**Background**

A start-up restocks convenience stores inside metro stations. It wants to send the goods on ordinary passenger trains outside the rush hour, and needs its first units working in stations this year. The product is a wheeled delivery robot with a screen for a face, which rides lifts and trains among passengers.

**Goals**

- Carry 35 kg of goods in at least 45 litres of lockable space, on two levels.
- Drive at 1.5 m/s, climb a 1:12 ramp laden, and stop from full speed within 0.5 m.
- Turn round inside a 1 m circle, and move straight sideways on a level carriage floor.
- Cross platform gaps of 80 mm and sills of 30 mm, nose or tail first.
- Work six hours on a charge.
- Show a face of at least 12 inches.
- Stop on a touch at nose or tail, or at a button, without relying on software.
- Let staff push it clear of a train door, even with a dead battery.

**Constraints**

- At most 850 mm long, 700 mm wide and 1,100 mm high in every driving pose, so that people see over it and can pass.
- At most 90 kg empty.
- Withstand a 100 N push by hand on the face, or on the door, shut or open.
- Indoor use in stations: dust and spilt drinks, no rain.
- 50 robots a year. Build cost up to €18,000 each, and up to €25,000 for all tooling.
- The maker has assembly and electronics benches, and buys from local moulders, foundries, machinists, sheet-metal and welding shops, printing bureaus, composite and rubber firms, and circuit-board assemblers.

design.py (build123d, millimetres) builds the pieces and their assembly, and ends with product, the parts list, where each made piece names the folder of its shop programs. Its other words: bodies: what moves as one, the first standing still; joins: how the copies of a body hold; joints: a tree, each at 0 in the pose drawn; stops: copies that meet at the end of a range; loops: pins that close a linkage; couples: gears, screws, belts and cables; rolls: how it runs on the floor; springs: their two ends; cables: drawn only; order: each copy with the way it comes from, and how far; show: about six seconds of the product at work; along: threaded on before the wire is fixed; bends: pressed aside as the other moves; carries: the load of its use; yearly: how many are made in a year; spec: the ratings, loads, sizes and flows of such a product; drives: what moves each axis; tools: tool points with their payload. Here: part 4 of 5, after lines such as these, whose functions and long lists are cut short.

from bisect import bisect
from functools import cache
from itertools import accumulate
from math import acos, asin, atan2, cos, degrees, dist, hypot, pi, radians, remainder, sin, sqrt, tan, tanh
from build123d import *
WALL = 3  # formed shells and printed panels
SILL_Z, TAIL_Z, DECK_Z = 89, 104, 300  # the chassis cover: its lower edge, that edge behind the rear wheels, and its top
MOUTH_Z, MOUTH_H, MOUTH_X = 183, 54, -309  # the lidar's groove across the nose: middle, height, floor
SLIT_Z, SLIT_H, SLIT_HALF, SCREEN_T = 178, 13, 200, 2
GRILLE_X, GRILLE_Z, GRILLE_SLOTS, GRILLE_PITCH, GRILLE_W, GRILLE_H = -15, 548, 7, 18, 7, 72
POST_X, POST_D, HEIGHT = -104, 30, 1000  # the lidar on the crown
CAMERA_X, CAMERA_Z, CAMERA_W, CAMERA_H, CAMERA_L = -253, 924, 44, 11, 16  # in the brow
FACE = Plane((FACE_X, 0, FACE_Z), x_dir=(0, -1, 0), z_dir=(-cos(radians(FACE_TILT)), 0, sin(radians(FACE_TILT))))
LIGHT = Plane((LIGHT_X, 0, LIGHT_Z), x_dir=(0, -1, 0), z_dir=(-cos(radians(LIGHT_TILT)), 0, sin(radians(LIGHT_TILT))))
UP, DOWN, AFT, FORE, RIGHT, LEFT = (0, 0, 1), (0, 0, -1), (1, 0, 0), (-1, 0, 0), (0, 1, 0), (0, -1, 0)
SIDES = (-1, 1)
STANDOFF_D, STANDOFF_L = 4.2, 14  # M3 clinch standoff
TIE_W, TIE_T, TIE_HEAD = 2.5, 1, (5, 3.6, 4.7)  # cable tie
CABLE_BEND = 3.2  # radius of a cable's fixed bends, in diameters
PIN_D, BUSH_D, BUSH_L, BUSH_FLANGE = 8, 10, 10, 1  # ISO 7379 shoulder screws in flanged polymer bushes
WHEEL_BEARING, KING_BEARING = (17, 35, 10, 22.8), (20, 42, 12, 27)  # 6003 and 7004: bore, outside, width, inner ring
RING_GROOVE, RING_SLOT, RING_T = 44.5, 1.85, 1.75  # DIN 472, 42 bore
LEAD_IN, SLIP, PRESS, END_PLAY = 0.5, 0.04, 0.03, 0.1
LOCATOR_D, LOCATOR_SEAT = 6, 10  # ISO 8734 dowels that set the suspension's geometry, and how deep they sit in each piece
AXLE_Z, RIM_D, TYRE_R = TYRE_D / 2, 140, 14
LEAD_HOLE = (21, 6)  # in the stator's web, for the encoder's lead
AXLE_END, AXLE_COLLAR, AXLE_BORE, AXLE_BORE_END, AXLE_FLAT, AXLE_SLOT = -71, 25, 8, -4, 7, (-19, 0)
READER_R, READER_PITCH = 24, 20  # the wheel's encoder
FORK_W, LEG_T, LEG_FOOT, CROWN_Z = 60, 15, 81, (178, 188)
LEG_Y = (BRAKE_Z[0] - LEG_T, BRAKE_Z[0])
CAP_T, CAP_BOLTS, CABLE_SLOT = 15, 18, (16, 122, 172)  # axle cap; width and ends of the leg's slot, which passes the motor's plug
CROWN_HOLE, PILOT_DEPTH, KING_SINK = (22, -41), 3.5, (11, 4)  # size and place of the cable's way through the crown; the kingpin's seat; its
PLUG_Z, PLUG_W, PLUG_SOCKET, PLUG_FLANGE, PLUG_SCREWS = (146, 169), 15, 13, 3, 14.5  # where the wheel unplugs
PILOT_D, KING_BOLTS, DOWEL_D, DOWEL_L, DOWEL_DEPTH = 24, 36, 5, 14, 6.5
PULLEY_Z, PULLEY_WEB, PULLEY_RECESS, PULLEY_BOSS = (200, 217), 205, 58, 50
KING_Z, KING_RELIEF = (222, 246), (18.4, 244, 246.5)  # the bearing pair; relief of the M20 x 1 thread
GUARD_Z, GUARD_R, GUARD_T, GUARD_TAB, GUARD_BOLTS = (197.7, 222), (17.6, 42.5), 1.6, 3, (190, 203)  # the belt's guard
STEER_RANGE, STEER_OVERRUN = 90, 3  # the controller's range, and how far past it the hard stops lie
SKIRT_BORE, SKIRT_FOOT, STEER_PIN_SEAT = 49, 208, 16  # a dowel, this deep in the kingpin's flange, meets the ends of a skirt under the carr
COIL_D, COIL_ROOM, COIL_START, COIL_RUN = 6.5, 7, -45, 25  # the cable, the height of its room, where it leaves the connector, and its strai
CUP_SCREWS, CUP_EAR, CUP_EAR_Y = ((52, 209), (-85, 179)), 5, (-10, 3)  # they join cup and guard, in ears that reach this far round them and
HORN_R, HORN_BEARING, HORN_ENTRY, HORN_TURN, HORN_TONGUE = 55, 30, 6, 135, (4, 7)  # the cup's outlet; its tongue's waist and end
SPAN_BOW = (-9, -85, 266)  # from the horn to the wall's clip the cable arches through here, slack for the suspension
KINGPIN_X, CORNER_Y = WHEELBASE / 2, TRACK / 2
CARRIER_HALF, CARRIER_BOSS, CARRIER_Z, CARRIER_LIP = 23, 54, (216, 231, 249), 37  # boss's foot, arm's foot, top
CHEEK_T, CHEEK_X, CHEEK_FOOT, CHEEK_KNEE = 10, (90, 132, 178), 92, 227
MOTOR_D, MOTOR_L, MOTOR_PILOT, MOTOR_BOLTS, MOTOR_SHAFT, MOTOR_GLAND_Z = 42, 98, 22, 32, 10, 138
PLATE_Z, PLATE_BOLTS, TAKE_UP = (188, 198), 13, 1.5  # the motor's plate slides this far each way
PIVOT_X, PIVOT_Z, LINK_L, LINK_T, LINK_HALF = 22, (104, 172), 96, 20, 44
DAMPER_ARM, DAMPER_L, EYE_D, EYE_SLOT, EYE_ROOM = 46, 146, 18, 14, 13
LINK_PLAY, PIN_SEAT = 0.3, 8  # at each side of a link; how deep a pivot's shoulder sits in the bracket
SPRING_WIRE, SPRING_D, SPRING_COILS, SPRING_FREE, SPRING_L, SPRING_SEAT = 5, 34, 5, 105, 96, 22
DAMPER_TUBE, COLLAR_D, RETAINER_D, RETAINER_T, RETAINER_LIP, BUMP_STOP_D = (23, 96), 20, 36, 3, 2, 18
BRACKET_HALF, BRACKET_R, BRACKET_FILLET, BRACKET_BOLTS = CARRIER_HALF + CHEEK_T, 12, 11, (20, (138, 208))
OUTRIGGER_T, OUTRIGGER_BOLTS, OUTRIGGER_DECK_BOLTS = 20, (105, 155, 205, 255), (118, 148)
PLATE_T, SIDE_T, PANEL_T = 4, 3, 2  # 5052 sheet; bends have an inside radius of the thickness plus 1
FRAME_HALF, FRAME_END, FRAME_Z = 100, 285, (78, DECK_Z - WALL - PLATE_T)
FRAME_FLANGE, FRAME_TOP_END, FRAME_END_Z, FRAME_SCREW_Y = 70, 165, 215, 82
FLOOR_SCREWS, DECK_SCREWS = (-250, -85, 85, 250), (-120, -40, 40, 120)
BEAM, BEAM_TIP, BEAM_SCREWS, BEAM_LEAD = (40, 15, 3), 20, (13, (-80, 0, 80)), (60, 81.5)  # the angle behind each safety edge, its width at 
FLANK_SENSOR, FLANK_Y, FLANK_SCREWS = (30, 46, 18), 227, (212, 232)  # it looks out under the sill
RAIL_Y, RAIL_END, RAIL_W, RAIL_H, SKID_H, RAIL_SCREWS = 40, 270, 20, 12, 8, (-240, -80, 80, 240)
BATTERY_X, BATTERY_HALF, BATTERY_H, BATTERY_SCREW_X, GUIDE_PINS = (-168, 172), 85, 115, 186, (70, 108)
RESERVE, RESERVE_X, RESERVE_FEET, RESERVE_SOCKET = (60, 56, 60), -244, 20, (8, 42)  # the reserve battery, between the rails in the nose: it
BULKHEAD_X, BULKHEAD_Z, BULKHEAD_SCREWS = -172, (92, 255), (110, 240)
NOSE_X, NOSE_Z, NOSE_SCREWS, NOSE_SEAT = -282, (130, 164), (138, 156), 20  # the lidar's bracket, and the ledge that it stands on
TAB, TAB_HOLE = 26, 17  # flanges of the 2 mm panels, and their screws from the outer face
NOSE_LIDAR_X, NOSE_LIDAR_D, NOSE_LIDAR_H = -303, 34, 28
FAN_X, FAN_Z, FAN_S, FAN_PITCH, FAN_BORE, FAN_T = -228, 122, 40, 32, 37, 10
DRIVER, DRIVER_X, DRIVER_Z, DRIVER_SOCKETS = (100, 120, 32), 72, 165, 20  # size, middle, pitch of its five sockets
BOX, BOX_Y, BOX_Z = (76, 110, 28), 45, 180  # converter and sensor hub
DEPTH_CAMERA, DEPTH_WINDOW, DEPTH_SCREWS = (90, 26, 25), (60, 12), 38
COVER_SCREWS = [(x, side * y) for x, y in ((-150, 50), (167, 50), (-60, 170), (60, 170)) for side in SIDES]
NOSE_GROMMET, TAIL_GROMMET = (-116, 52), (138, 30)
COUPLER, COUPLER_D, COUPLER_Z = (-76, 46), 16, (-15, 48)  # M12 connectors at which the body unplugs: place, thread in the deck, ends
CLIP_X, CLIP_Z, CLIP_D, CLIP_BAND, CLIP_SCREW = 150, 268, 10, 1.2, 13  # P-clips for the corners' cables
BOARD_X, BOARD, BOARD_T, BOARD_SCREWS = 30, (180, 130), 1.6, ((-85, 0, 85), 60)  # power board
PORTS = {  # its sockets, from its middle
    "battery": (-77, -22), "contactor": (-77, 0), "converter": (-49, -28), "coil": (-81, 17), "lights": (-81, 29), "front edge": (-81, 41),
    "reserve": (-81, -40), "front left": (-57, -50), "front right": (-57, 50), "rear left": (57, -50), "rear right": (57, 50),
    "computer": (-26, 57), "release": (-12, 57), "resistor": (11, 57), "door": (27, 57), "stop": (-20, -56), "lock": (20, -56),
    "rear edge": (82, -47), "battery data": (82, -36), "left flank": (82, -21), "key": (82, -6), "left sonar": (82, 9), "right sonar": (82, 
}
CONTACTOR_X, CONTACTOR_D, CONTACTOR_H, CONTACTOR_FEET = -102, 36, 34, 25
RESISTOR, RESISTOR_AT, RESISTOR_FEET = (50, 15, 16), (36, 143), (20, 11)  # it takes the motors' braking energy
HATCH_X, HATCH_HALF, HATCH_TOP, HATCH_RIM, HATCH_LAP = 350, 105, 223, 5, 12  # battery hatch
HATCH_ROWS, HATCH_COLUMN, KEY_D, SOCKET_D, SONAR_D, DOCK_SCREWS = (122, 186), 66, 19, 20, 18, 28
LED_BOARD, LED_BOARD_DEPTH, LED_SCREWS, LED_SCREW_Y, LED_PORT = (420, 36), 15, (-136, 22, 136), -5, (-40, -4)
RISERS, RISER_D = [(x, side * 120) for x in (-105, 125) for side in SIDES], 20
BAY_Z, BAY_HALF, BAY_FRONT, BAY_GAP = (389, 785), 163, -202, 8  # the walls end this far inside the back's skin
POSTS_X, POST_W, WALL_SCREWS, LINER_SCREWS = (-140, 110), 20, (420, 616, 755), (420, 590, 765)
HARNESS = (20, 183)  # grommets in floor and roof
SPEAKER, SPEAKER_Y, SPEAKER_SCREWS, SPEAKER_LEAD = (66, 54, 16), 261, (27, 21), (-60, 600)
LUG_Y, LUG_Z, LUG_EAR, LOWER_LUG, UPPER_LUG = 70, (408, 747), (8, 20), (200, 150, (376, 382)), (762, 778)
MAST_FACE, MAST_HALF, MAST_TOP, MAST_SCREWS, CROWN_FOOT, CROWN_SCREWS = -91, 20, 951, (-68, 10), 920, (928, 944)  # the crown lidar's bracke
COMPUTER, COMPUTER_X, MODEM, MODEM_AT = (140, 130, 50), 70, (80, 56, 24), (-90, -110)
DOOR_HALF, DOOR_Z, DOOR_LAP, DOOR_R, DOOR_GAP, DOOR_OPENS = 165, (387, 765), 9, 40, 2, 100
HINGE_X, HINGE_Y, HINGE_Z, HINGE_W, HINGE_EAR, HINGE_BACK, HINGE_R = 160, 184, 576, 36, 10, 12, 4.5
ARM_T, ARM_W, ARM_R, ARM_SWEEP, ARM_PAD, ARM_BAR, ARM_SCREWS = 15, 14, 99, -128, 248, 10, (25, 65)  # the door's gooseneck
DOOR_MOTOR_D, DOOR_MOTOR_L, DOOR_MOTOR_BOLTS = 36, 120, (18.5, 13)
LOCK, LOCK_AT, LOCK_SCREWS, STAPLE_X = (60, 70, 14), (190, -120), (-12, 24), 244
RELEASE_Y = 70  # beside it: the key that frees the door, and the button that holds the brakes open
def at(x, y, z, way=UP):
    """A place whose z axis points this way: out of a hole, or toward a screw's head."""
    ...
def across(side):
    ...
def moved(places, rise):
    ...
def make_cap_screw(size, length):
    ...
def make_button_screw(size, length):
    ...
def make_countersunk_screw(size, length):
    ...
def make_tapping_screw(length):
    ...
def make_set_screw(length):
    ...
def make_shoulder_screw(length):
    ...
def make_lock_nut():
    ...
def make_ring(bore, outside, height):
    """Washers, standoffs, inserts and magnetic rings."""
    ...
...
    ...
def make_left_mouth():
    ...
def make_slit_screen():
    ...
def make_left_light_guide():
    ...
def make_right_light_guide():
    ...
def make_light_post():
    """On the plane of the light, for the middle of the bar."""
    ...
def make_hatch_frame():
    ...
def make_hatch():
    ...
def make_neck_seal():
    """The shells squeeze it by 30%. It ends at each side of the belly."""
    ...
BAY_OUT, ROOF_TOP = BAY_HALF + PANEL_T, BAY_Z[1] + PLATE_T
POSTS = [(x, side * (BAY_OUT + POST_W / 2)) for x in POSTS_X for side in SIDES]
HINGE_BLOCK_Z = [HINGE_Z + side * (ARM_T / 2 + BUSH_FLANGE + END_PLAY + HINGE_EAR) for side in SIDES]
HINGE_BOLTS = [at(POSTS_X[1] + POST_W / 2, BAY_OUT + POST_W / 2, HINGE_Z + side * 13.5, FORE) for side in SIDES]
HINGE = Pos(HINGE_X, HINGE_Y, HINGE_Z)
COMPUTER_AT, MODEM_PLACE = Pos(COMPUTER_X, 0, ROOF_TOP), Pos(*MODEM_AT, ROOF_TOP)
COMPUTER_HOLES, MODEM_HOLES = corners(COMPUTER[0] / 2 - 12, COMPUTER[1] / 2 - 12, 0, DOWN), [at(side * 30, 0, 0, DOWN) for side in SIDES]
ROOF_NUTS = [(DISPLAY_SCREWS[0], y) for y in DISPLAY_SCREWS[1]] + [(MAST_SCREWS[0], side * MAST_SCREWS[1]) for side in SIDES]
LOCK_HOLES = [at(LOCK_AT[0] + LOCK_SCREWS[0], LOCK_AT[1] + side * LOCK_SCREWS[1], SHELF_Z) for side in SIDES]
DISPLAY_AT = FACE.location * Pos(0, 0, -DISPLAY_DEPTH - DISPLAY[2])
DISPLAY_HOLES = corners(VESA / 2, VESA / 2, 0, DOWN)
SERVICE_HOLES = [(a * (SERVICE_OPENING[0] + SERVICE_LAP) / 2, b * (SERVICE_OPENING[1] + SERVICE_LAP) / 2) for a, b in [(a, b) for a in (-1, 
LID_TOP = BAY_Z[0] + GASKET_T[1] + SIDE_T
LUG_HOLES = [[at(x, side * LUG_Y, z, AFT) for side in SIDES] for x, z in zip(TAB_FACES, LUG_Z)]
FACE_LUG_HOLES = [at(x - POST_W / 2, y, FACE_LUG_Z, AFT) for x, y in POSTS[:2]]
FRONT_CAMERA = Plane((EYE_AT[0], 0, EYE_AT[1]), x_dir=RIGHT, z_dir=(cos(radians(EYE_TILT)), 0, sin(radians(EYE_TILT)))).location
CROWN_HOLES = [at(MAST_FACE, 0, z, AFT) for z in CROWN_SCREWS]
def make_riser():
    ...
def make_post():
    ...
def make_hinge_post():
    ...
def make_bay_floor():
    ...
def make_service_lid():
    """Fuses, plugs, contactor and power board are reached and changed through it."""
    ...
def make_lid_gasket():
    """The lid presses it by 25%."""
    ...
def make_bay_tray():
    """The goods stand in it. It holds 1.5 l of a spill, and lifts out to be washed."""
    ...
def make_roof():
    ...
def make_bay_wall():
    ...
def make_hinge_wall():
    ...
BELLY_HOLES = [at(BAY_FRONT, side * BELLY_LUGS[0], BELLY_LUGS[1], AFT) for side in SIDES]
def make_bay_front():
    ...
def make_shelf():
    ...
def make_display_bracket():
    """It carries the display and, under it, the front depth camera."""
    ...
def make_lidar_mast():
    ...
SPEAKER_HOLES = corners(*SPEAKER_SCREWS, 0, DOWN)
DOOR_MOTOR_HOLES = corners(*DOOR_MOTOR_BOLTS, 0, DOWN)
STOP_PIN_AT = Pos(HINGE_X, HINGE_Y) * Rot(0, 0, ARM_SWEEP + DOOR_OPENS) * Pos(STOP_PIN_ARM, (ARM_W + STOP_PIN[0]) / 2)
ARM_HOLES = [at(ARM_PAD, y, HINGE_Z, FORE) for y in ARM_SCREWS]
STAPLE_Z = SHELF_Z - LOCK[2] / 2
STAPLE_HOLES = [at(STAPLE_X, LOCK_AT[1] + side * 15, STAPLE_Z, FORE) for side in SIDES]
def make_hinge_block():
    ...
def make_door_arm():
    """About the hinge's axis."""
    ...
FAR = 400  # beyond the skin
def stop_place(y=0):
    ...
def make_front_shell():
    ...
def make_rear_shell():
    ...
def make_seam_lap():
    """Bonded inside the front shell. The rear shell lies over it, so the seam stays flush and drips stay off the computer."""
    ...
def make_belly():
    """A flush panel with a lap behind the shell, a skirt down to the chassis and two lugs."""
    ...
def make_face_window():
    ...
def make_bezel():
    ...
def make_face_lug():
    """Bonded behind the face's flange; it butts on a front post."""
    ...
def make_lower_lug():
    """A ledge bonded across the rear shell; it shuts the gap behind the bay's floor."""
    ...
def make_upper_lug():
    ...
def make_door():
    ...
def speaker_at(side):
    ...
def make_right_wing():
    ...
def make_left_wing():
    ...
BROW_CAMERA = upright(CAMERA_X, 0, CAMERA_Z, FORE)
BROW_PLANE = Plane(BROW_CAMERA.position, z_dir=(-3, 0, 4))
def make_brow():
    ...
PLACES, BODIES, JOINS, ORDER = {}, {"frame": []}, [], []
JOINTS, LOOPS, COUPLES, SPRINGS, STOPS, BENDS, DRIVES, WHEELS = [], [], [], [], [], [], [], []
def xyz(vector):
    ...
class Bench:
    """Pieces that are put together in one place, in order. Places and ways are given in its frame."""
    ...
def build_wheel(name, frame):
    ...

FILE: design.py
def build_upright(name, corner, steering):
    fork, upright_body, pinion_body, steer = f"{name} fork", f"{name} upright", f"{name} pinion", f"{name} steering"
    whole, carrier, drive = Bench(upright_body, steering, fork), Bench(f"{name} carrier", corner, upright_body), Bench(f"{name} steering motor", corner, upright_body)
    leg = whole.put("Fork")
    whole.put("Dowel", Pos(0, 0, CROWN_Z[1] - DOWEL_DEPTH + LEAD_IN) * DOWEL_AT, press=leg)
    whole.put("Cable reel", glue=leg)
    pulley = whole.put("Steering pulley")
    spindle = Bench(f"{name} kingpin", corner * Pos(KINGPIN_X, 0), fork)  # at straight ahead its stop pin points at the pinion
    kingpin = spindle.put("Kingpin")
    stop_pin = spindle.put("Dowel 6x20", STEER_PIN_AT * Pos(0, 0, -STEER_PIN_SEAT), travel=25, press=kingpin)
    whole.take(spindle, UP)
    whole.screws("Button screw M6x30", KING_SINKS, -KING_SINK[1])
    whole.put("Wheel connector", way=RIGHT)
    whole.screws("Button screw M4x12", PLUG_HOLES, PLUG_FLANGE)
    whole.put("Steering encoder ring", Pos(0, 0, PULLEY_Z[1]), travel=50, glue=pulley)
    whole.frame, whole.body = corner, upright_body
    belt = whole.put("Steering belt", Pos(PINION_X, 0, sum(PULLEY_Z) / 2), travel=70)

    housing = carrier.put("Carrier")
    carrier.put("Dowel 6x20", moved(CARRIER_DOWELS, -LOCATOR_SEAT), travel=25, press=housing)
    for k in (1, 0):
        inner, outer = carrier.unit({"Kingpin bearing inner": fork, "Kingpin bearing outer": None}, Pos(KINGPIN_X, 0, KING_Z[0] + k * KING_BEARING[2]), DOWN)
        JOINS.extend([[inner, kingpin, "press"], [outer, housing, "press"]])
    carrier.put("Bore circlip", Pos(KINGPIN_X, 0, KING_Z[0] - RING_T), DOWN, snap=housing)
    carrier.put("Encoder reader", STEER_READER)
    carrier.screws("Cap screw M3x8", STEER_READER_HOLES, 3)
    whole.take(carrier, UP, 50)
    whole.put("Kingpin nut", Pos(KINGPIN_X, 0, KING_Z[1]), body=fork)

    drive.put("Motor plate")
    out = -1 if whole.way(RIGHT)[1] * corner.position.Y < 0 else 1
    inboard = Rot(0, 0, 0 if out < 0 else 180)
    motor = drive.unit({"Steering motor": None, "Steering motor shaft": pinion_body}, Pos(PINION_X, 0, PLATE_Z[0]) * inboard, DOWN, 50)
    drive.screws("Countersunk screw M4x16", MOTOR_HOLES)
    pinion = drive.put("Pinion", Pos(PINION_X, 0) * inboard, body=pinion_body)
    drive.screws("Set screw M4x4", [Pos(PINION_X, 0) * inboard * at(0, MOTOR_SHAFT / 2, PULLEY_Z[1] + 5.5, RIGHT)], 4, pinion_body)
    whole.take(drive, [(22, 0, 0), (0, 0, -160)])
    hand = dict(zip(SIDES, ("Left", "Right")))
    cup = whole.put(f"{hand[-out]} cable cup", way=across(-out), travel=50)  # the cable is threaded through its horn first
    whole.put(f"{hand[out]} belt guard", way=across(out), travel=50)
    whole.screws("Tapping screw 2.9x9.5", [at(*hole.position, across(out)) for hole in CUP_HOLES], CUP_EAR_Y[1])
    whole.screws("Button screw M4x10", GUARD_HOLES, GUARD_TAB)
    waist = horn_section(1).offset(HORN_TONGUE[0] - TIE_W / 2)
    middle, onward = ((x, out * y, z) for x, y, z in (waist.origin, waist.z_dir))
    whole.put("Cable tie", Pos(KINGPIN_X, 0) * upright(*middle, onward), travel=15, tie=cup)
    cheeks = [whole.put("Cheek", Plane.XZ.offset(CARRIER_HALF if side < 0 else -BRACKET_HALF).location, across(side)) for side in SIDES]
    whole.screws("Button screw M6x25", CARRIER_HOLES, CHEEK_T)
    whole.put("Washer M5", moved(PLATE_HOLES, CHEEK_T), travel=15)
    whole.screws("Cap screw M5x20", PLATE_HOLES, CHEEK_T + 1)

    whole.frame, whole.body = steering, fork
    whole.take(build_wheel(name, steering * WHEEL), DOWN, 110)
    whole.put("Axle cap", Pos(0, sum(LEG_Y) / 2, AXLE_Z - AXLE_FLAT - CAP_T), DOWN, 90)
    whole.screws("Cap screw M6x25", CAP_HOLES, LEG_FOOT - AXLE_Z + AXLE_FLAT + CAP_T)
    whole.screws("Cap screw M5x22", [WHEEL * hole for hole in BRAKE_HOLES], LEG_T)
    locks = [side * (STEER_RANGE + STEER_OVERRUN) for side in SIDES]
    whole.joint(steer, upright_body, fork, (0, 0, KING_Z[0] + KING_BEARING[2]), UP, range=locks)
    STOPS.extend({"joint": steer, "at": lock, "between": [stop_pin, housing]} for lock in locks)
    JOINTS.append({"name": f"{name} wheel", "type": "hinge", "on": fork, "moves": f"{name} wheel", "at": whole.point(0, 0, AXLE_Z), "axis": LEFT})
    drive.joint(pinion_body, upright_body, pinion_body, (PINION_X, 0, PLATE_Z[0]), UP)
    COUPLES.append({"follows": pinion_body, "drive": steer, "between": [pinion, pulley], "belt": belt})
    DRIVES.append({"joint": steer, "by": motor, "rated": 10, "peak": 18, "speed": 120, "brake": False})
    return whole, cheeks


def corner_name(end, side):
    return f"{'front' if end < 0 else 'rear'} {'left' if side < 0 else 'right'}"


def build_side(side):
    """An outrigger with its two sprung corners."""
    whole = Bench("left side" if side < 0 else "right side")
    outrigger = whole.put("Outrigger", Plane((0, 0, 0), x_dir=across(side), z_dir=(side, 0, 0)).location)
    whole.put("Dowel 6x40", [at(-OUTRIGGER_T / 2 - LOCATOR_SEAT, side * CORNER_Y, z, AFT) for z in BRACKET_BOLTS[1]], travel=45, press=outrigger)
    whole.put("Flank sensor", Pos(0, side * FLANK_Y, PIVOT_Z[0] - BRACKET_R) * Rot(0, 0, 180 * (side < 0)), DOWN)
    whole.screws("Button screw M4x25", [at(0, side * y, PIVOT_Z[0] - BRACKET_R, DOWN) for y in FLANK_SCREWS], FLANK_SENSOR[2])
    frames = {end: Pos(0, side * CORNER_Y) * Rot(0, 0, 180 if end < 0 else 0) for end in SIDES}
    for whole.frame in frames.values():
        whole.put("Pivot bracket", way=AFT)
    whole.screws("Cap screw M8x55", BRACKET_HOLES)
    whole.frame = frames[-1]
    whole.put("Lock nut M8", BRACKET_HOLES, travel=20)
    for end, corner in frames.items():
        name, whole.frame = corner_name(end, side), corner
        lower, upper, knuckle, damper, piston, travel = (f"{name} {part}" for part in ("lower link", "upper link", "upright", "damper", "damper rod", "suspension"))
        for piece, body, z in zip(("Lower link", "Upper link"), (lower, upper), PIVOT_Z):
            arms = Bench(body, corner * Pos(PIVOT_X, 0, z), body)
            link_copy = arms.put(piece)
            for way in SIDES:
                arms.put("Bush", [at(x, way * ARM_INSIDE, 0, across(-way)) for x in (0, LINK_L)], travel=15, press=link_copy)
            whole.take(arms, AFT, 100)
            whole.screws("Shoulder screw 8x20", pivots(PIVOT_X, [z]), -PIN_SEAT)
        strut = Bench(damper, corner * Pos(DAMPER_X, 0, PIVOT_Z[0]), damper)
        tube, rod_copy, stop = strut.unit({"Damper body": None, "Damper rod": piston, "Bump stop": None})
        spring = strut.put("Spring", Pos(0, 0, SPRING_SEAT), travel=DAMPER_L)
        BENDS.append([stop, strut.put("Spring retainer", way=[(0, 0, RETAINER_T + 0.5), (-40, 0, 0)], body=piston)])
        strut.steps[-1]["aside"] = {rod_copy: strut.way((0, 0, RETAINER_T + RETAINER_LIP + 1))}  # the rod is drawn out, and a compressor holds the spring
        whole.take(strut, AFT, 60)
        whole.screws("Shoulder screw 8x40", [at(DAMPER_X, -EYE_SLOT / 2, PIVOT_Z[0], RIGHT)], body=lower)
        whole.screws("Shoulder screw 8x40", [at(DAMPER_X, -EYE_SLOT / 2, DAMPER_TOP, RIGHT)])
        steering = Pos(end * KINGPIN_X, side * CORNER_Y) * Rot(0, 0, 180 if side < 0 else 0)
        first = len(JOINTS)
        carried, cheeks = build_upright(name, corner, steering)
        whole.take(carried, AFT, 60)
        for way, cheek in zip(SIDES, cheeks):
            whole.put("Pivot pin", [at(OUTER_PIVOT_X, way * CARRIER_HALF, z, across(way)) for z in PIVOT_Z], travel=25, body=knuckle, press=cheek)
        whole.joint(travel, "frame", lower, (PIVOT_X, 0, PIVOT_Z[0]), LEFT, range=LINK_RANGE, holds_by="load")  # the spring stands against the load on the wheel, which droops into the platform gap
        whole.joint(upper, "frame", upper, (PIVOT_X, 0, PIVOT_Z[1]), LEFT)
        whole.joint(knuckle, lower, knuckle, (OUTER_PIVOT_X, 0, PIVOT_Z[0]), LEFT)
        strut.joint(damper, lower, damper, (0, 0, 0), LEFT)
        strut.joint(piston, damper, piston, (0, 0, DAMPER_L / 2), UP, "slide", range=DAMPER_RANGE)
        JOINTS[first:] = JOINTS[-5:] + JOINTS[first:-5]
        LOOPS.append({"between": [upper, knuckle], "at": whole.point(OUTER_PIVOT_X, 0, PIVOT_Z[1]), "axis": RIGHT})
        LOOPS.append({"between": [piston, "frame"], "at": strut.point(0, 0, DAMPER_L), "axis": RIGHT})
        SPRINGS.append({"copy": spring, "from": [damper, strut.point(0, 0, SPRING_SEAT)], "to": [piston, strut.point(0, 0, SPRING_SEAT + SPRING_L)]})
        STOPS.extend({"joint": travel, "at": limit, "between": [rod_copy, tube]} for limit in LINK_RANGE)
    return whole


def build_deck():
    deck = Bench("deck")
    plate = deck.put("Deck")
    deck.put("Clinch nut M4", [at(x, y, FRAME_Z[1], DOWN) for x, y in COVER_SCREWS + CONTACTOR_HOLES], travel=10, press=plate)
    deck.put("Clinch nut M3", [at(x, y, FRAME_Z[1], DOWN) for x, y in RESISTOR_HOLES], travel=10, press=plate)
    deck.put("Standoff", [at(BOARD_X + x, y, FRAME_Z[1]) for x, y in BOARD_HOLES], DOWN, 20, press=plate)
    deck.put("Grommet", [at(x, y, DECK_TOP) for x, y in GROMMETS], travel=15, snap=plate)
    deck.put("Deck connector", [at(x, y, DECK_TOP) for x, y in COUPLERS])
    deck.put("Panel nut M16", [at(x, y, FRAME_Z[1], DOWN) for x, y in COUPLERS])
    deck.put("Power board", Pos(BOARD_X, 0, FRAME_Z[1] + STANDOFF_L))
    deck.screws("Cap screw M3x8", [at(BOARD_X + x, y, FRAME_Z[1] + STANDOFF_L) for x, y in BOARD_HOLES], BOARD_T)
    deck.put("Contactor", Pos(CONTACTOR_X, 0, DECK_TOP))
    deck.screws("Button screw M4x10", [at(x, y, DECK_TOP) for x, y in CONTACTOR_HOLES], 3)
    deck.put("Braking resistor", Pos(*RESISTOR_AT, DECK_TOP))
    deck.screws("Cap screw M3x8", [at(x, y, DECK_TOP) for x, y in RESISTOR_HOLES], 2)
    deck.put("Riser", [at(x, y, DECK_TOP) for x, y in RISERS])
    deck.screws("Cap screw M8x20", [at(x, y, FRAME_Z[1], DOWN) for x, y in RISERS])
    return deck


def build_cover():
    cover = Bench("cover")
    shell = cover.put("Chassis cover")
    for side, piece in zip(SIDES, ("Left light guide", "Right light guide")):
        cover.put(piece, LIGHT.location * Rot(0, 0, 180 if side > 0 else 0), travel=20, glue=shell)
    cover.put("Light post", [LIGHT.location * Pos(x, 0) for x in LED_SCREWS], tuple(-LIGHT.z_dir), glue=shell)
    cover.put("Light board", LIGHT.location * Pos(0, 0, -LED_BOARD_DEPTH - BOARD_T), tuple(-LIGHT.z_dir))
    cover.screws("Tapping screw 2.9x9.5", [LIGHT.location * at(x, LED_SCREW_Y, -LED_BOARD_DEPTH, DOWN) for x in LED_SCREWS], BOARD_T)
    rim = Bench("hatch frame")
    rim.put("Insert M4", HATCH_HOLES, travel=20, press=rim.put("Hatch frame", glue=shell))
    cover.take(rim, FORE)
    for side, piece in zip(SIDES, ("Left mouth", "Right mouth")):
        mouth = Bench(piece.lower())
        mouth.put("Slit screen", upright(MOUTH_BACK, side * (SLIT_HALF + 5 + NOSE_LIDAR_D / 2) / 2, SLIT_Z, AFT), glue=mouth.put(piece, glue=shell))
        cover.take(mouth, FORE, 60)
    return cover, shell


def build_hatch():
    hatch = Bench("hatch")
    hatch.put("Hatch")
    for piece, places, d in (("Key switch", [KEY_AT], KEY_D), ("Charge socket", [SOCKET_AT], SOCKET_D), ("Ultrasonic sensor", SONARS, SONAR_D)):
        hatch.put(piece, places)
        hatch.put(f"Panel nut M{d}", moved(places, -PANEL_T - 4), FORE)
    hatch.put("Dock contacts", DOCK)
    hatch.screws("Button screw M4x10", [DOCK * hole for hole in DOCK_HOLES], PANEL_T)
    hatch.put("Depth camera", REAR_CAMERA)
    hatch.screws("Button screw M4x10", [REAR_CAMERA * hole for hole in DEPTH_HOLES], PANEL_T)
    return hatch


def build_chassis(robot):
    floor = robot.put("Floor")
    robot.put("Clinch nut M5", [beam * at(BEAM_SCREWS[0], y, BEAM[2] + PLATE_T) for beam in BEAMS for y in BEAM_SCREWS[1]], travel=10, press=floor)
    robot.put("Battery rail", [Pos(0, side * RAIL_Y, FRAME_Z[0]) for side in SIDES])
    robot.put("Skid", [Pos(0, side * RAIL_Y, FLOOR_Z) for side in SIDES], DOWN)
    robot.screws("Countersunk screw M5x20", [at(x, side * RAIL_Y, FLOOR_Z - SKID_H, DOWN) for side in SIDES for x in RAIL_SCREWS])
    robot.put("Reserve battery", Pos(RESERVE_X, 0, FRAME_Z[0]))
    robot.screws("Button screw M4x10", [at(RESERVE_X + side * RESERVE_FEET, 0, FLOOR_Z, DOWN) for side in SIDES])
    for name, beam in zip(("front bumper", "rear bumper"), BEAMS):
        bumper = Bench(name, beam)
        bumper.put("Safety edge", way=FORE, glue=bumper.put("Bumper beam"))
        robot.take(bumper, DOWN)
        robot.screws("Button screw M5x10", [beam * hole for hole in BEAM_HOLES])
    for side, piece in zip(SIDES, ("Left wall", "Right wall")):
        wall = Bench(piece.lower())
        sheet = wall.put(piece)
        nuts = [at(x, side * FRAME_SCREW_Y, FRAME_Z[0] + SIDE_T) for x in FLOOR_SCREWS] + [at(x, side * FRAME_SCREW_Y, FRAME_Z[1] - SIDE_T, DOWN) for x in DECK_SCREWS]
        wall.put("Clinch nut M5", nuts, travel=10, press=sheet)
        wall.put("Clinch nut M4", [at(end * CLIP_X, side * INSIDE, CLIP_Z - CLIP_SCREW, across(-side)) for end in SIDES], travel=10, press=sheet)
        clips = [Plane((end * CLIP_X, side * FRAME_HALF, CLIP_Z), x_dir=DOWN, z_dir=across(side)).location for end in SIDES]
        wall.put("Cable clip", clips)
        wall.screws("Button screw M4x8", [clip * Pos(CLIP_SCREW, 0) for clip in clips], 2 * CLIP_BAND)
        wall.put("Driver", [driver_at(end, side) for end in SIDES])
        wall.screws("Button screw M4x10", [driver_at(end, side) * hole for end in SIDES for hole in DRIVER_HOLES], SIDE_T)
        wall.unit({"Fan frame": None, "Fan rotor": None}, fan_at(side), across(-side))
        wall.screws("Tapping screw 2.9x9.5", [fan_at(side) * hole for hole in FAN_HOLES], SIDE_T)
        wall.put("Filter mat", upright(INTAKE[0], side * INSIDE, INTAKE[1], across(-side)), glue=sheet)
        robot.take(wall, UP)
        robot.screws("Button screw M5x10", [at(x, side * FRAME_SCREW_Y, FLOOR_Z, DOWN) for x in FLOOR_SCREWS])
    bulkhead, nose = Bench("bulkhead"), Bench("nose")
    for bench, piece, x, heights in ((bulkhead, "Bulkhead", BULKHEAD_X - TAB_HOLE, BULKHEAD_SCREWS), (nose, "Nose bracket", NOSE_X + TAB_HOLE, NOSE_SCREWS)):
        bench.put("Clinch nut M5", [at(x, side * (INSIDE - PANEL_T), z, across(-side)) for side in SIDES for z in heights], travel=10, press=bench.put(piece))
    for side, piece in zip(SIDES, ("Converter", "Sensor hub")):
        bulkhead.put(piece, box_at(side))
        bulkhead.screws("Button screw M4x10", [box_at(side) * hole for hole in BOX_HOLES], PANEL_T)
    robot.take(bulkhead, UP, 210)
    robot.take(nose, FORE)
    robot.screws("Button screw M5x10", [at(x, side * FRAME_HALF, z, across(side)) for side in SIDES for x, z in TAB_SCREWS])
    for side in SIDES:
        robot.take(build_side(side), across(side), 60)
        robot.screws("Cap screw M8x20", [at(0, side * INSIDE, z, across(-side)) for z in OUTRIGGER_BOLTS])
    robot.take(build_deck(), UP)
    robot.screws("Button screw M5x10", [at(x, side * FRAME_SCREW_Y, DECK_TOP) for side in SIDES for x in DECK_SCREWS])
    robot.screws("Cap screw M8x20", [at(0, side * y, DECK_TOP) for side in SIDES for y in OUTRIGGER_DECK_BOLTS])
    robot.put("Battery", way=AFT, travel=530)
    robot.screws("Cap screw M5x12", [at(BATTERY_SCREW_X, side * RAIL_Y, RAIL_TOP + 3) for side in SIDES])
    cover, shell = build_cover()
    robot.take(cover, UP, 310)
    robot.put("Washer M4", [at(x, y, DECK_Z) for x, y in COVER_SCREWS], travel=10)
    robot.screws("Button screw M4x12", [at(x, y, DECK_Z) for x, y in COVER_SCREWS], 0.8)
    robot.put("Nose lidar", Pos(NOSE_LIDAR_X, 0, MOUTH_Z), FORE, 80)  # through the mouth; it comes out the same way before the cover is lifted
    robot.screws("Cap screw M3x8", NOSE_LIDAR_HOLES, PANEL_T)
    robot.take(build_hatch(), AFT, 60)
    robot.screws("Button screw M4x10", HATCH_HOLES, PANEL_T)
    robot.put("Neck seal", Pos(0, 0, DECK_Z), travel=100, glue=shell)


def build_roof():
    roof, face = Bench("roof"), Bench("display")
    plate = roof.put("Roof")
    roof.put("Clinch nut M5", [at(x, y, BAY_Z[1], DOWN) for x, y in ROOF_NUTS], travel=10, press=plate)
    roof.put("Clinch nut M4", [hole * at(0, 0, -PLATE_T, DOWN) for hole in LUG_HOLES[1]], travel=10, press=plate)
    roof.put("Grommet", [at(HARNESS[0], side * HARNESS[1], ROOF_TOP) for side in SIDES], travel=15, snap=plate)
    for piece, place, holes in (("Computer", COMPUTER_AT, COMPUTER_HOLES), ("Modem", MODEM_PLACE, MODEM_HOLES)):
        roof.put(piece, place)
        roof.screws("Button screw M4x12", [place * hole for hole in holes], PLATE_T)
    face.put("Display bracket")
    face.put("Display", DISPLAY_AT)
    face.screws("Button screw M4x10", [DISPLAY_AT * hole for hole in DISPLAY_HOLES], SIDE_T)
    face.put("Depth camera", FRONT_CAMERA, tuple(-Plane(FRONT_CAMERA).z_dir))
    face.screws("Button screw M4x10", [FRONT_CAMERA * hole for hole in DEPTH_BACK_HOLES], SIDE_T)
    roof.take(face, UP)
    roof.put("Lidar mast")
    roof.screws("Button screw M5x10", [at(x, y, ROOF_TOP) for x, y in ROOF_NUTS], SIDE_T)
    return roof


def build_hinge():
    hinge, (low, high) = Bench("hinge"), HINGE_BLOCK_Z
    ears = hinge.put("Hinge block")
    for z, way in ((low + HINGE_EAR, 1), (high - HINGE_EAR, -1)):
        hinge.put("Bush", at(HINGE_X, HINGE_Y, z, (0, 0, way)), [(0, 0, way * BUSH_L), (40, 0, 0)], press=ears)
    arm = hinge.put("Door arm", HINGE, LEFT, body="door")
    STOPS.append({"joint": "door", "at": DOOR_OPENS, "between": [arm, hinge.put("Stop pin", Pos(0, 0, low) * STOP_PIN_AT, travel=50, press=ears)]})
    motor = hinge.unit({"Door motor": None, "Door motor shaft": "door"}, Pos(HINGE_X, HINGE_Y, low), DOWN, 50)
    hinge.screws("Cap screw M3x12", [Pos(HINGE_X, HINGE_Y, low) * hole for hole in DOOR_MOTOR_HOLES], 4)
    hinge.screws("Set screw M4x10", [HINGE * at(0, PIN_D / 2 - 1, 0, RIGHT)], 10, "door")
    hinge.joint("door", "frame", "door", (HINGE_X, HINGE_Y, HINGE_Z), UP, range=[0, DOOR_OPENS])
    DRIVES.append({"joint": "door", "by": motor, "rated": 3, "peak": 5, "speed": 36, "brake": False})
    return hinge


def build_cargo_frame():
    bay, shelf = Bench("cargo frame"), Bench("shelf")
    plate = bay.put("Bay floor")
    bay.put("Clinch nut M4", [at(x, y, BAY_Z[0] - PLATE_T, DOWN) for x, y in SERVICE_HOLES] + [hole * at(0, 0, -PLATE_T, DOWN) for hole in LUG_HOLES[0]], travel=10, press=plate)
    bay.put("Grommet", [at(HARNESS[0], side * HARNESS[1], BAY_Z[0]) for side in SIDES], travel=15, snap=plate)
    bay.put("Post", [Pos(*place) for place in POSTS[:3]])
    bay.put("Hinge post", Pos(*POSTS[3]))
    bay.screws("Cap screw M8x20", [at(x, y, BAY_Z[0], DOWN) for x, y in POSTS], PLATE_T)
    for side, piece in zip(SIDES, ("Bay wall", "Hinge wall")):
        wall = Bench(piece.lower())
        sheet = wall.put(piece, Plane.XZ.offset(-side * (BAY_HALF + PANEL_T / 2)).location)
        wall.put("Clinch nut M5", [at(BAY_FRONT + TAB_HOLE, side * BAY_OUT, z, across(side)) for z in LINER_SCREWS], travel=10, press=sheet)
        bay.take(wall, across(-side))
    bay.put("Bay front", way=FORE)
    bay.screws("Button screw M5x10", [at(BAY_FRONT + TAB_HOLE, side * (BAY_HALF - PANEL_T), z, across(-side)) for side in SIDES for z in LINER_SCREWS])
    shelf.put("Shelf")
    shelf.put("Door lock", way=DOWN)
    shelf.screws("Button screw M4x10", LOCK_HOLES, PANEL_T)
    bay.take(shelf, UP, 210)
    bay.screws("Button screw M5x16", [at(x, side * (BAY_HALF - PANEL_T * (z == WALL_SCREWS[1])), z, across(-side)) for z in WALL_SCREWS for side in SIDES for x in POSTS_X])
    bay.take(build_hinge(), AFT, 160)
    bay.screws("Cap screw M5x30", HINGE_BOLTS, POST_W)
    bay.take(build_roof(), UP, 160)
    bay.screws("Cap screw M8x20", [at(x, y, ROOF_TOP) for x, y in POSTS])
    return bay


def build_front():
    front, belly, brow = Bench("front"), Bench("belly"), Bench("brow")
    shell = front.put("Front shell")
    belly.put("Insert M4", BELLY_HOLES, travel=20, press=belly.put("Belly", glue=shell))
    front.take(belly, AFT, 270)
    for side in SIDES:
        lug = Bench(f"face lug {'left' if side < 0 else 'right'}")
        bar = lug.put("Face lug", Pos(0, side * (BAY_OUT + POST_W / 2)), glue=shell)
        lug.put("Insert M4", FACE_LUG_HOLES[side > 0], travel=20, press=bar)
        front.take(lug, AFT, 280)
    front.put("Seam lap", way=[(0, 0, -10), (60, 0, 0)], glue=shell)
    brow.put("Brow camera", BROW_CAMERA, glue=brow.put("Brow", glue=shell))
    front.take(brow, tuple(BROW_PLANE.z_dir), 80)
    front.put("Bezel", FACE.location, glue=shell)
    front.put("Face window", FACE.location, glue=shell)
    return front


def build_rear():
    rear = Bench("rear")
    shell = rear.put("Rear shell")
    for piece in ("Lower lug", "Upper lug"):
        rear.put(piece, way=FORE, travel=300, glue=shell)
    out = Plane(stop_place()).z_dir
    rear.unit({"Stop button body": None, "Stop button head": None}, stop_place(), tuple(out))
    rear.put("Stop button nut", stop_place() * Pos(0, 0, -WALL - 4.4), tuple(-out))
    rear.put("Stop button contacts", stop_place(), tuple(-out))
    for side, piece in zip(SIDES, ("Release lock", "Release button")):
        place = stop_place(side * RELEASE_Y)
        rear.put(piece, place)
        rear.put(f"Panel nut M{KEY_D}", place * Pos(0, 0, -WALL - 4.4), tuple(-Plane(place).z_dir))
    rear.put("Door seal", way=AFT, travel=80, glue=shell)
    return rear

def build_body(robot):
    def washered(screw, holes, rise, beyond=12):
        robot.put("Large washer M4", moved(holes, rise), travel=beyond)
        robot.screws(screw, holes, rise + 1, beyond=beyond)

    robot.take(build_cargo_frame(), UP)
    robot.screws("Button screw M8x20", [at(x, y, BAY_Z[0]) for x, y in RISERS])
    over_tab = [(0, 0, 40), (FAR + 50, 0, 0)]
    robot.put("Lid gasket", Pos(0, 0, BAY_Z[0]), over_tab, glue="Bay floor-1")
    robot.put("Service lid", Pos(0, 0, LID_TOP - SIDE_T), over_tab)
    robot.screws("Countersunk screw M4x12", [at(x, y, LID_TOP) for x, y in SERVICE_HOLES], beyond=50)
    robot.put("Bay tray", Pos(0, 0, BAY_Z[0]), over_tab, rests="Bay floor-1")
    robot.take(build_front(), FORE, 350)
    washered("Button screw M4x10", BELLY_HOLES, PANEL_T)
    for hole in FACE_LUG_HOLES:
        washered("Button screw M4x30", [hole], POST_W, 150)
    robot.put("Crown lidar", Pos(POST_X, 0, CROWN_FOOT), travel=70)
    robot.screws("Cap screw M3x8", CROWN_HOLES, SIDE_T)
    robot.take(build_rear(), AFT, 400)
    washered("Button screw M4x16", LUG_HOLES[0] + LUG_HOLES[1], LUG_EAR[0])
    for side, piece, wall in zip(SIDES, ("Left wing", "Right wing"), ("Bay wall-1", "Hinge wall-1")):
        wing = Bench(piece.lower())
        wing.put(piece, snap=wall)
        wing.put("Speaker", speaker_at(side), across(-side), 120)
        wing.screws("Tapping screw 2.9x9.5", [speaker_at(side) * hole for hole in SPEAKER_HOLES], 2)
        robot.take(wing, across(side), 130)
    door = Bench("door", body="door")
    panel = door.put("Door")
    door.put("Insert M4", STAPLE_HOLES, travel=20, press=panel)
    door.put("Insert M5", ARM_HOLES, travel=20, press=panel)
    door.put("Lock staple", way=FORE)
    door.screws("Button screw M4x10", STAPLE_HOLES, 2)
    robot.take(door, AFT, 90)
    robot.screws("Cap screw M5x20", ARM_HOLES, ARM_BAR, "door")  # from inside, with the arm swung out


ROBOT = Bench("robot")
build_chassis(ROBOT)
build_body(ROBOT)


# ---------------------------------------------------------------- cables
FREE = "free"  # marks a corner where the cable hangs loose between two bodies


def cable(d, *way, finish="black rubber"):
    """A cable round corner points, bent at each to a little over three diameters. A body's name holds for the points after it."""
    body, points = "frame", []
    for item in way:
        if isinstance(item, str):
            body = item
        else:
            points.append((body, Vector(item.position if isinstance(item, Location) else item)))
    runs = [(b - a).normalized() for (_, a), (_, b) in zip(points, points[1:])]
    through, r = [(*points[0], runs[0])], CABLE_BEND * d
    for (body, corner), before, after in zip(points[1:], runs, runs[1:]):
        half = radians(before.get_angle(after)) / 2
        if half < 0.001:
            through.append((body, corner, after))
        elif body != FREE:
            middle = corner + (after - before).normalized() * r * (1 / cos(half) - 1)
            through += [(body, corner - before * r * tan(half), before), (body, middle, (before + after).normalized()), (body, corner + after * r * tan(half), after)]
    through.append((*points[-1], runs[-1]))
    return {"d": d, "finish": finish, "through": [[body, xyz(p), xyz(run)] for body, p, run in through]}


def port(name, height, shift=0):
    """A socket of the power board, and the corner above it."""
    x, y = PORTS[name]
    return (BOARD_X + x, y + shift, FRAME_Z[1] + STANDOFF_L + BOARD_T), (BOARD_X + x, y + shift, height)


def plumb(x, y, *heights):
    return [(x, y, z) for z in heights]


def coil_line():
    """The wheel's cable at straight ahead, in stretches: those that turn with the fork, and those that lie in the cup."""
    bearing = radians(HORN_BEARING)
    radius = (HORN_R + COIL_RUN * sin(bearing) + COIL_R * cos(bearing)) / (1 + cos(bearing))
    with BuildLine():
        wrap = CenterArc((0, 0, COIL_Z), COIL_R, REEL_BEARING - 90, 180 - REEL_BEARING)
        loop = CenterArc((-COIL_RUN, COIL_R - radius, COIL_Z), radius, 90, 180 + HORN_BEARING)
    return [reel_way(), wrap], [loop, horn_way()]


def corner_cables(end, side):
    name = corner_name(end, side)
    fork, knuckle, plug = f"{name} fork", f"{name} upright", DRIVER_Z + DRIVER[1] / 2 + 6

    def p(x, y, z):
        return end * x, side * y, z

    def hub(x, out, z):
        return p(KINGPIN_X + x, CORNER_Y + out, z)

    def driver(k, z):
        return plumb(*p(DRIVER_X + k * DRIVER_SOCKETS, DRIVER_SOCKET_Y, 0)[:2], z, plug)

    def clipped(start, out, up, k, turn):
        """Loose from the upright to the wall's clip, and on to one of the driver's sockets."""
        y, z = FRAME_HALF + CLIP_BAND + CLIP_D / 2 + out, CLIP_Z + up
        return FREE, p(KINGPIN_X + start, y, z), "frame", p(CLIP_X + 5, y, z), p(DRIVER_X + k * DRIVER_SOCKETS + turn, y, z), *driver(k, z)

    def coiled(onward):
        """From the wheel connector round the reel and through the cup, to the loose span that follows the suspension."""
        through = {tuple(xyz(hub(*(line @ t)))): (body, xyz(p(*(line % t)))) for body, lines in zip((fork, knuckle), coil_line()) for line in lines for t in [k / 6 for k in range(7)]}
        return {**onward, "through": [[body, list(point), run] for point, (body, run) in through.items()] + onward["through"]}

    under, web, loop = (COIL_D - CLIP_D) / 2, LEAD_HOLE[0], AXLE_END - 19.5
    motor_y, harness_y, hand = sum(LEG_Y) / 2, LEG_Y[1] + PLUG_SOCKET / 2, sum(PLUG_Z) / 2 + 8
    return [
        cable(6, fork, hub(0, -3.5, AXLE_Z - 26), hub(0, -3.5, AXLE_Z), hub(0, loop, AXLE_Z), hub(0, loop, PLUG_Z[0] - 28.5), hub(0, motor_y, PLUG_Z[0] - 11.2), hub(0, motor_y, PLUG_Z[0])),
        cable(3, fork, hub(33, harness_y + 3, AXLE_Z + 33), hub(33, harness_y + 3, hand), hub(PLUG_W / 2 + 2, harness_y + 3, hand)),
        coiled(cable(COIL_D, knuckle, hub(*SPAN_BOW), *clipped(-40, 0, under, -2, 30))),
        coiled(cable(3, knuckle, hub(*SPAN_BOW), *clipped(-40, 0, under, -1, 18))),  # the brake's two cores: inside that cable's jacket until they have passed the clip
        cable(2, fork, hub(6, 15, AXLE_Z + READER_R), hub(web, 15, AXLE_Z + READER_R), hub(web, 15, AXLE_Z), hub(web, -4, AXLE_Z), hub(9, -4, AXLE_Z - 27)),
        cable(5, knuckle, p(PINION_X, CORNER_Y - MOTOR_D / 2 - 1, MOTOR_GLAND_Z), FREE, p(PINION_X, 150, MOTOR_GLAND_Z), "frame", p(PINION_X, 150, plug + 18), *driver(2, plug + 18)),
        cable(3, knuckle, hub(-38, 0, 225), hub(-52, 0, 225), hub(-52, -46, 225), *clipped(-40, 1.7, 2.9, 1, 16)),
        cable(7, *port(name, 345), *plumb(end * DRIVER_X, side * DRIVER_SOCKET_Y, 345, plug)),
    ]


def chassis_cables():
    box_x, box_top, (nose_x, nose_y), (tail_x, tail_y) = BULKHEAD_X - PANEL_T - BOX[2] / 2, BOX_Z + BOX[1] / 2 + 6, NOSE_GROMMET, TAIL_GROMMET
    hub_front, pack, inside, (low, high) = BULKHEAD_X - PANEL_T - BOX[2] - 6, BATTERY_X[1] + 6, HATCH_FACE - 30, HATCH_ROWS
    lamp, sensor_z = LIGHT.location * Pos(*LED_PORT, -LED_BOARD_DEPTH - BOARD_T), PIVOT_Z[0] - BRACKET_R - FLANK_SENSOR[2] / 2
    return [
        cable(10, *port("battery", 372), *plumb(tail_x - 3, -tail_y, 372, 250), *plumb(250, -60, 250, 180), (pack, -60, 180), finish="orange rubber"),
        cable(4, *port("battery data", 340), *plumb(tail_x + 4.5, -tail_y - 4, 340, 280), (tail_x + 30, -tail_y + 10, 266), *plumb(212, -20, 266, 180), (pack, -20, 180)),
        *[cable(6, *port("contactor", 362, side * 3.6), *plumb(CONTACTOR_X, side * 8, 362, DECK_TOP + CONTACTOR_H + 4), finish="red rubber") for side in SIDES],
        cable(3, *port("coil", 346), *plumb(CONTACTOR_X + 11, 0, 346, DECK_TOP + CONTACTOR_H + 3)),
        *[cable(d, *plumb(box_x, side * BOX_Y, box_top, 262), *plumb(COUPLER[0], side * COUPLER[1], 262, DECK_TOP + COUPLER_Z[0])) for side, d in zip(SIDES, (6, 5))],
        cable(6, *port("converter", 342), (-70, -64, 342), *plumb(nose_x + 3, -nose_y - 3.5, 342, 268), *plumb(box_x, -BOX_Y - 24, 268, box_top)),
        cable(4, *plumb(box_x, 24 - BOX_Y, box_top, 262), *plumb(box_x, BOX_Y - 24, 262, box_top)),
        cable(4, *port("reserve", 328), (-80, -27, 328), *plumb(nose_x - 3.5, 5 - nose_y, 328, 279), *plumb(RESERVE_X + RESERVE_SOCKET[0], -64, 279, FRAME_Z[0] + RESERVE_SOCKET[1]), (RESERVE_X + RESERVE_SOCKET[0], -RESERVE[1] / 2 - 6, FRAME_Z[0] + RESERVE_SOCKET[1])),
        *[cable(2.5, *plumb(box_x, side * 24 - BOX_Y, BOX_Z - BOX[1] / 2 - 4, 94), *plumb(FAN_X, side * (INSIDE - FAN_T / 2), 92, FAN_Z - FAN_S / 2)) for side in SIDES],
        cable(4, (hub_front, BOX_Y - 20, MOUTH_Z), (-226, BOX_Y - 20, MOUTH_Z), (-226, -50, MOUTH_Z), (-256, -50, MOUTH_Z), (-256, 0, MOUTH_Z), (NOSE_X + 3, 0, MOUTH_Z)),
        cable(4, *port("lights", 340), (-84, 31, 340), *plumb(nose_x - 1, nose_y + 5, 340, 276), (-225, nose_y + 5, 276), lamp * Pos(0, 0, -45), lamp),
        cable(3, *port("front edge", 330), (-72, 62, 330), *plumb(nose_x + 5, nose_y, 330, 279), (-150, 33, 279), (-218, 33, 279), *plumb(-245, BEAM_LEAD[0], 240, BEAM_LEAD[1]), (FLOOR_X[0] - BEAM[2], *BEAM_LEAD)),
        cable(3, *port("rear edge", 328), *plumb(tail_x + 4.5, -tail_y + 4, 328, 226), *plumb(186, -91, 226, 94), (285, -91, 94), (310, -BEAM_LEAD[0], BEAM_LEAD[1]), (FLOOR_X[1] + BEAM[2], -BEAM_LEAD[0], BEAM_LEAD[1])),
        *[cable(3, *port(name, 356), *plumb(DRIVER_X, side * (DRIVER_SOCKET_Y + 6), 356, 277), *plumb(15, side * 150, 277, sensor_z), (0, side * 180, sensor_z), (0, side * (FLANK_Y - FLANK_SENSOR[1] / 2), sensor_z))
          for side, name in zip(SIDES, ("left flank", "right flank"))],
        cable(6, *port("resistor", 332), *plumb(RESISTOR_AT[0], RESISTOR_AT[1], 332, DECK_TOP + RESISTOR[2]), finish="red rubber"),
        # Each lead of the hatch lies in a loop: the hatch draws back 140, and they unplug from it.
        cable(4, (HATCH_X - DEPTH_CAMERA[2] - 3, 0, high), *plumb(308, 0, high, 213), (302, -72, 213), (274, -72, 213), (274, 50, 213), (-110, BOX_Y + 24, 216), (-150, BOX_Y + 24, 266), *plumb(box_x, BOX_Y + 24, 266, box_top)),
        cable(4, *port("key", 340), *plumb(tail_x - 2, tail_y - 5, 340, 222), (200, 70, 222), (308, 70, 222), *plumb(308, -HATCH_COLUMN, 222, high), (inside, -HATCH_COLUMN, high)),
        cable(3, *port("left sonar", 348), *plumb(tail_x + 5, tail_y, 348, 234), *plumb(222, -80, 234, 100), *plumb(311, -HATCH_COLUMN, 100, low), (inside, -HATCH_COLUMN, low)),
        cable(3, *port("right sonar", 334), *plumb(tail_x - 2, tail_y + 5, 334, 238), *plumb(222, 80, 238, 100), *plumb(311, HATCH_COLUMN, 100, low), (inside, HATCH_COLUMN, low)),
        cable(6, (inside, HATCH_COLUMN, high), (298, HATCH_COLUMN, high), (298, -32, high), (256, -32, 180), (256, 60, 180), (pack, 60, 180)),
        cable(6, (HATCH_FACE, 0, low), (296, 0, low), (296, -66, 145), (254, -66, 145), (254, 60, 145), (pack, 60, 145)),
    ]


def body_cables():
    (x, y), z, flank, front = HARNESS, ROOF_TOP + COMPUTER[2] / 2, COMPUTER[1] / 2 + 6, COMPUTER_X - COMPUTER[0] / 2 - 6
    stop, screen = (stop_place() * Pos(-14.75, 0, -38)).position, DISPLAY_AT * Pos(-70, 70, -4)
    key, button = (stop_place(side * RELEASE_Y) * Pos(0, 0, -30) for side in SIDES)
    eye, lock_x = FRONT_CAMERA * Pos(0, 0, DEPTH_CAMERA[2] + 3), LOCK_AT[0] - LOCK[0] / 2
    return [
        *[cable(d, *plumb(COUPLER[0], side * COUPLER[1], DECK_TOP + COUPLER_Z[1], 365), *plumb(x - 5, side * y, 365, z), (COMPUTER_X - 50, side * 120, z), (COMPUTER_X - 50, side * flank, z)) for side, d in zip(SIDES, (6, 5))],
        cable(4, *port("computer", 350), *plumb(x + 2, y + 5, 350, z + 10), (COMPUTER_X - 30, 120, z), (COMPUTER_X - 30, flank, z)),
        cable(4, *port("door", 340), *plumb(x + 2, y - 5, 340, 408), (90, 193, 415), (130, 193, 415), *plumb(HINGE_X, HINGE_Y, 415, HINGE_BLOCK_Z[0] - DOOR_MOTOR_L)),
        cable(4, *port("stop", 350), *plumb(x + 2, -y - 5, 350, stop.Z), (120, -90, stop.Z), (stop.X - 20, -35, stop.Z), (stop.X, -28, stop.Z), stop),
        cable(3, *port("lock", 340), *plumb(x + 3, 4 - y, 340, 560), (90, -197, STAPLE_Z), (140, -197, STAPLE_Z), (140, -140, STAPLE_Z), (lock_x, -140, STAPLE_Z)),
        cable(4, key, key * Pos(0, 0, -20), (110, -130, 830), *plumb(x - 1.5, 6 - y, 830, 640), (80, -189, STAPLE_Z), (130, -189, STAPLE_Z), (130, -105, STAPLE_Z), (lock_x, -105, STAPLE_Z)),  # the Bowden cable that frees the claw
        cable(3, *port("release", 360), *plumb(x + 6.5, y, 360, 835), (110, 130, 835), button * Pos(0, 0, -20), button),
        cable(4, (front, -41, ROOF_TOP + 10), (-40, -41, ROOF_TOP + 10), (-120, -62, ROOF_TOP + 10), *plumb(-222, -62, ROOF_TOP + 10, 730), eye * Pos(0, 0, 40), eye),
        *[cable(3, (COMPUTER_X - 10, side * flank, z), (COMPUTER_X - 10, side * 120, z), *plumb(x + 4, side * (y - 4), z, 640), (SPEAKER_LEAD[0], side * 205, SPEAKER_LEAD[1]), (SPEAKER_LEAD[0], side * 250, SPEAKER_LEAD[1]), (GRILLE_X - 9, side * 250, GRILLE_Z + 10.5)) for side in SIDES],
        cable(6, (front, 50, z), (-100, 50, z), screen * Pos(0, 0, -50), screen),
        cable(4, (front, 32, z), (POST_X, 32, z), *plumb(POST_X, 0, 870, CROWN_FOOT)),
        cable(4, (front, -32, z), (-150, -32, z), (-170, 0, CAMERA_Z), (CAMERA_X + CAMERA_L, 0, CAMERA_Z)),
        cable(4, (front, -50, z), (-24, -50, z), (-24, MODEM_AT[1], ROOF_TOP + MODEM[2] / 2), (MODEM_AT[0] + MODEM[0] / 2 + 6, MODEM_AT[1], ROOF_TOP + MODEM[2] / 2)),
    ]


def copies(piece, shape):
    return [place * shape for place in PLACES[piece]]


if __name__ == "__main__":
    assembly = Compound(children=[
        *copies("Chassis cover", make_chassis_cover()),  # Chassis cover
        *copies("Front shell", make_front_shell()),  # Front shell
        *copies("Rear shell", make_rear_shell()),  # Rear shell
        *copies("Bay tray", make_bay_tray()),  # Bay tray
        *copies("Brow", make_brow()),  # Brow
        *copies("Door", make_door()),  # Door
        *copies("Left mouth", make_left_mouth()),  # Left mouth
        *copies("Right mouth", make_right_mouth()),  # Right mouth
        *copies("Hatch frame", make_hatch_frame()),  # Hatch frame
        *copies("Belly", make_belly()),  # Belly
        *copies("Left wing", make_left_wing()),  # Left wing
        *copies("Right wing", make_right_wing()),  # Right wing
        *copies("Light post", make_light_post()),  # Light post
        *copies("Face lug", make_face_lug()),  # Face lug
        *copies("Lower lug", make_lower_lug()),  # Lower lug
        *copies("Upper lug", make_upper_lug()),  # Upper lug
        *copies("Seam lap", make_seam_lap()),  # Seam lap
        *copies("Left light guide", make_left_light_guide()),  # Left light guide
        *copies("Right light guide", make_right_light_guide()),  # Right light guide
        *copies("Left belt guard", make_left_belt_guard()),  # Left belt guard
        *copies("Right belt guard", make_right_belt_guard()),  # Right belt guard
        *copies("Left cable cup", make_left_cable_cup()),  # Left cable cup
        *copies("Right cable cup", make_right_cable_cup()),  # Right cable cup
        *copies("Cable reel", make_cable_reel()),  # Cable reel
        *copies("Face window", make_face_window()),  # Face window
        *copies("Bezel", make_bezel()),  # Bezel
        *copies("Slit screen", make_slit_screen()),  # Slit screen
        *copies("Neck seal", make_neck_seal()),  # Neck seal
        *copies("Lid gasket", make_lid_gasket()),  # Lid gasket
        *copies("Skid", make_skid()),  # Skid
        *copies("Hub drum", make_hub_drum()),  # Hub drum
        *copies("Hub cover", make_hub_cover()),  # Hub cover
        *copies("Fork", make_fork()),  # Fork
        *copies("Carrier", make_carrier()),  # Carrier
        *copies("Motor plate", make_motor_plate()),  # Motor plate
        *copies("Lower link", make_lower_link()),  # Lower link
        *copies("Upper link", make_upper_link()),  # Upper link
        *copies("Pivot bracket", make_pivot_bracket()),  # Pivot bracket
        *copies("Outrigger", make_outrigger()),  # Outrigger
        *copies("Steering pulley", make_steering_pulley()),  # Steering pulley
        *copies("Battery rail", make_battery_rail()),  # Battery rail
        *copies("Bumper beam", make_bumper_beam()),  # Bumper beam
        *copies("Riser", make_riser()),  # Riser
        *copies("Post", make_post()),  # Post
        *copies("Hinge post", make_hinge_post()),  # Hinge post
        *copies("Hinge block", make_hinge_block()),  # Hinge block
        *copies("Door arm", make_door_arm()),  # Door arm
        *copies("Floor", make_floor()),  # Floor
        *copies("Left wall", make_left_wall()),  # Left wall
        *copies("Right wall", make_right_wall()),  # Right wall
        *copies("Nose bracket", make_nose_bracket()),  # Nose bracket
        *copies("Deck", make_deck()),  # Deck
        *copies("Bulkhead", make_bulkhead()),  # Bulkhead
        *copies("Bay floor", make_bay_floor()),  # Bay floor
        *copies("Service lid", make_service_lid()),  # Service lid
        *copies("Roof", make_roof()),  # Roof
        *copies("Bay wall", make_bay_wall()),  # Bay wall
        *copies("Hinge wall", make_hinge_wall()),  # Hinge wall
        *copies("Bay front", make_bay_front()),  # Bay front
        *copies("Shelf", make_shelf()),  # Shelf
        *copies("Display bracket", make_display_bracket()),  # Display bracket
        *copies("Lidar mast", make_lidar_mast()),  # Lidar mast
        *copies("Hatch", make_hatch()),  # Hatch
        *copies("Axle", make_axle()),  # Axle
        *copies("Kingpin", make_kingpin()),  # Kingpin
        *copies("Axle cap", make_axle_cap()),  # Axle cap
        *copies("Cheek", make_cheek()),  # Cheek
        *copies("Spring", make_spring()),  # Spring
        *copies("Power board", make_power_board()),  # Power board
        *copies("Light board", make_light_board()),  # Light board
        *copies("Countersunk screw M5x20", make_countersunk_screw(5, 20)),  # Countersunk screw M5x20
        *copies("Button screw M4x12", make_button_screw(4, 12)),  # Button screw M4x12
        *copies("Button screw M4x16", make_button_screw(4, 16)),  # Button screw M4x16
        *copies("Clinch nut M5", make_clinch_nut(5)),  # Clinch nut M5
        *copies("Clinch nut M4", make_clinch_nut(4)),  # Clinch nut M4
        *copies("Clinch nut M3", make_clinch_nut(3)),  # Clinch nut M3
        *copies("Button screw M4x8", make_button_screw(4, 8)),  # Button screw M4x8
        *copies("Button screw M4x10", make_button_screw(4, 10)),  # Button screw M4x10
        *copies("Button screw M4x25", make_button_screw(4, 25)),  # Button screw M4x25
        *copies("Button screw M4x30", make_button_screw(4, 30)),  # Button screw M4x30
        *copies("Tapping screw 2.9x9.5", make_tapping_screw(9.5)),  # Tapping screw 2.9x9.5
        *copies("Button screw M5x10", make_button_screw(5, 10)),  # Button screw M5x10
        *copies("Cap screw M3x8", make_cap_screw(3, 8)),  # Cap screw M3x8
        *copies("Cap screw M8x55", make_cap_screw(8, 55)),  # Cap screw M8x55
        *copies("Lock nut M8", make_lock_nut()),  # Lock nut M8
        *copies("Cap screw M6x25", make_cap_screw(6, 25)),  # Cap screw M6x25
        *copies("Countersunk screw M4x16", make_countersunk_screw(4, 16)),  # Countersunk screw M4x16
        *copies("Countersunk screw M4x12", make_countersunk_screw(4, 12)),  # Countersunk screw M4x12
        *copies("Set screw M4x4", make_set_screw(4)),  # Set screw M4x4
        *copies("Button screw M6x25", make_button_screw(6, 25)),  # Button screw M6x25
        *copies("Button screw M6x30", make_button_screw(6, 30)),  # Button screw M6x30
        *copies("Washer M5", make_ring(5.3, 10, 1)),  # Washer M5
        *copies("Cap screw M5x20", make_cap_screw(5, 20)),  # Cap screw M5x20
        *copies("Cap screw M3x6", make_cap_screw(3, 6)),  # Cap screw M3x6
        *copies("Cap screw M5x22", make_cap_screw(5, 22)),  # Cap screw M5x22
        *copies("Cap screw M8x20", make_cap_screw(8, 20)),  # Cap screw M8x20
        *copies("Cap screw M5x12", make_cap_screw(5, 12)),  # Cap screw M5x12
        *copies("Washer M4", make_ring(4.3, 9, 0.8)),  # Washer M4
        *copies("Large washer M4", make_ring(4.3, 12, 1)),  # Large washer M4
        *copies("Button screw M5x16", make_button_screw(5, 16)),  # Button screw M5x16
        *copies("Cap screw M3x12", make_cap_screw(3, 12)),  # Cap screw M3x12
        *copies("Set screw M4x10", make_set_screw(10)),  # Set screw M4x10
        *copies("Cap screw M5x30", make_cap_screw(5, 30)),  # Cap screw M5x30
        *copies("Button screw M8x20", make_button_screw(8, 20)),  # Button screw M8x20
        *copies("Shoulder screw 8x20", make_shoulder_screw(20)),  # Shoulder screw 8x20
        *copies("Shoulder screw 8x40", make_shoulder_screw(40)),  # Shoulder screw 8x40
        *copies("Dowel", make_dowel(DOWEL_D, DOWEL_L)),  # Dowel
        *copies("Dowel 6x20", make_dowel(LOCATOR_D, 2 * LOCATOR_SEAT)),  # Dowel 6x20
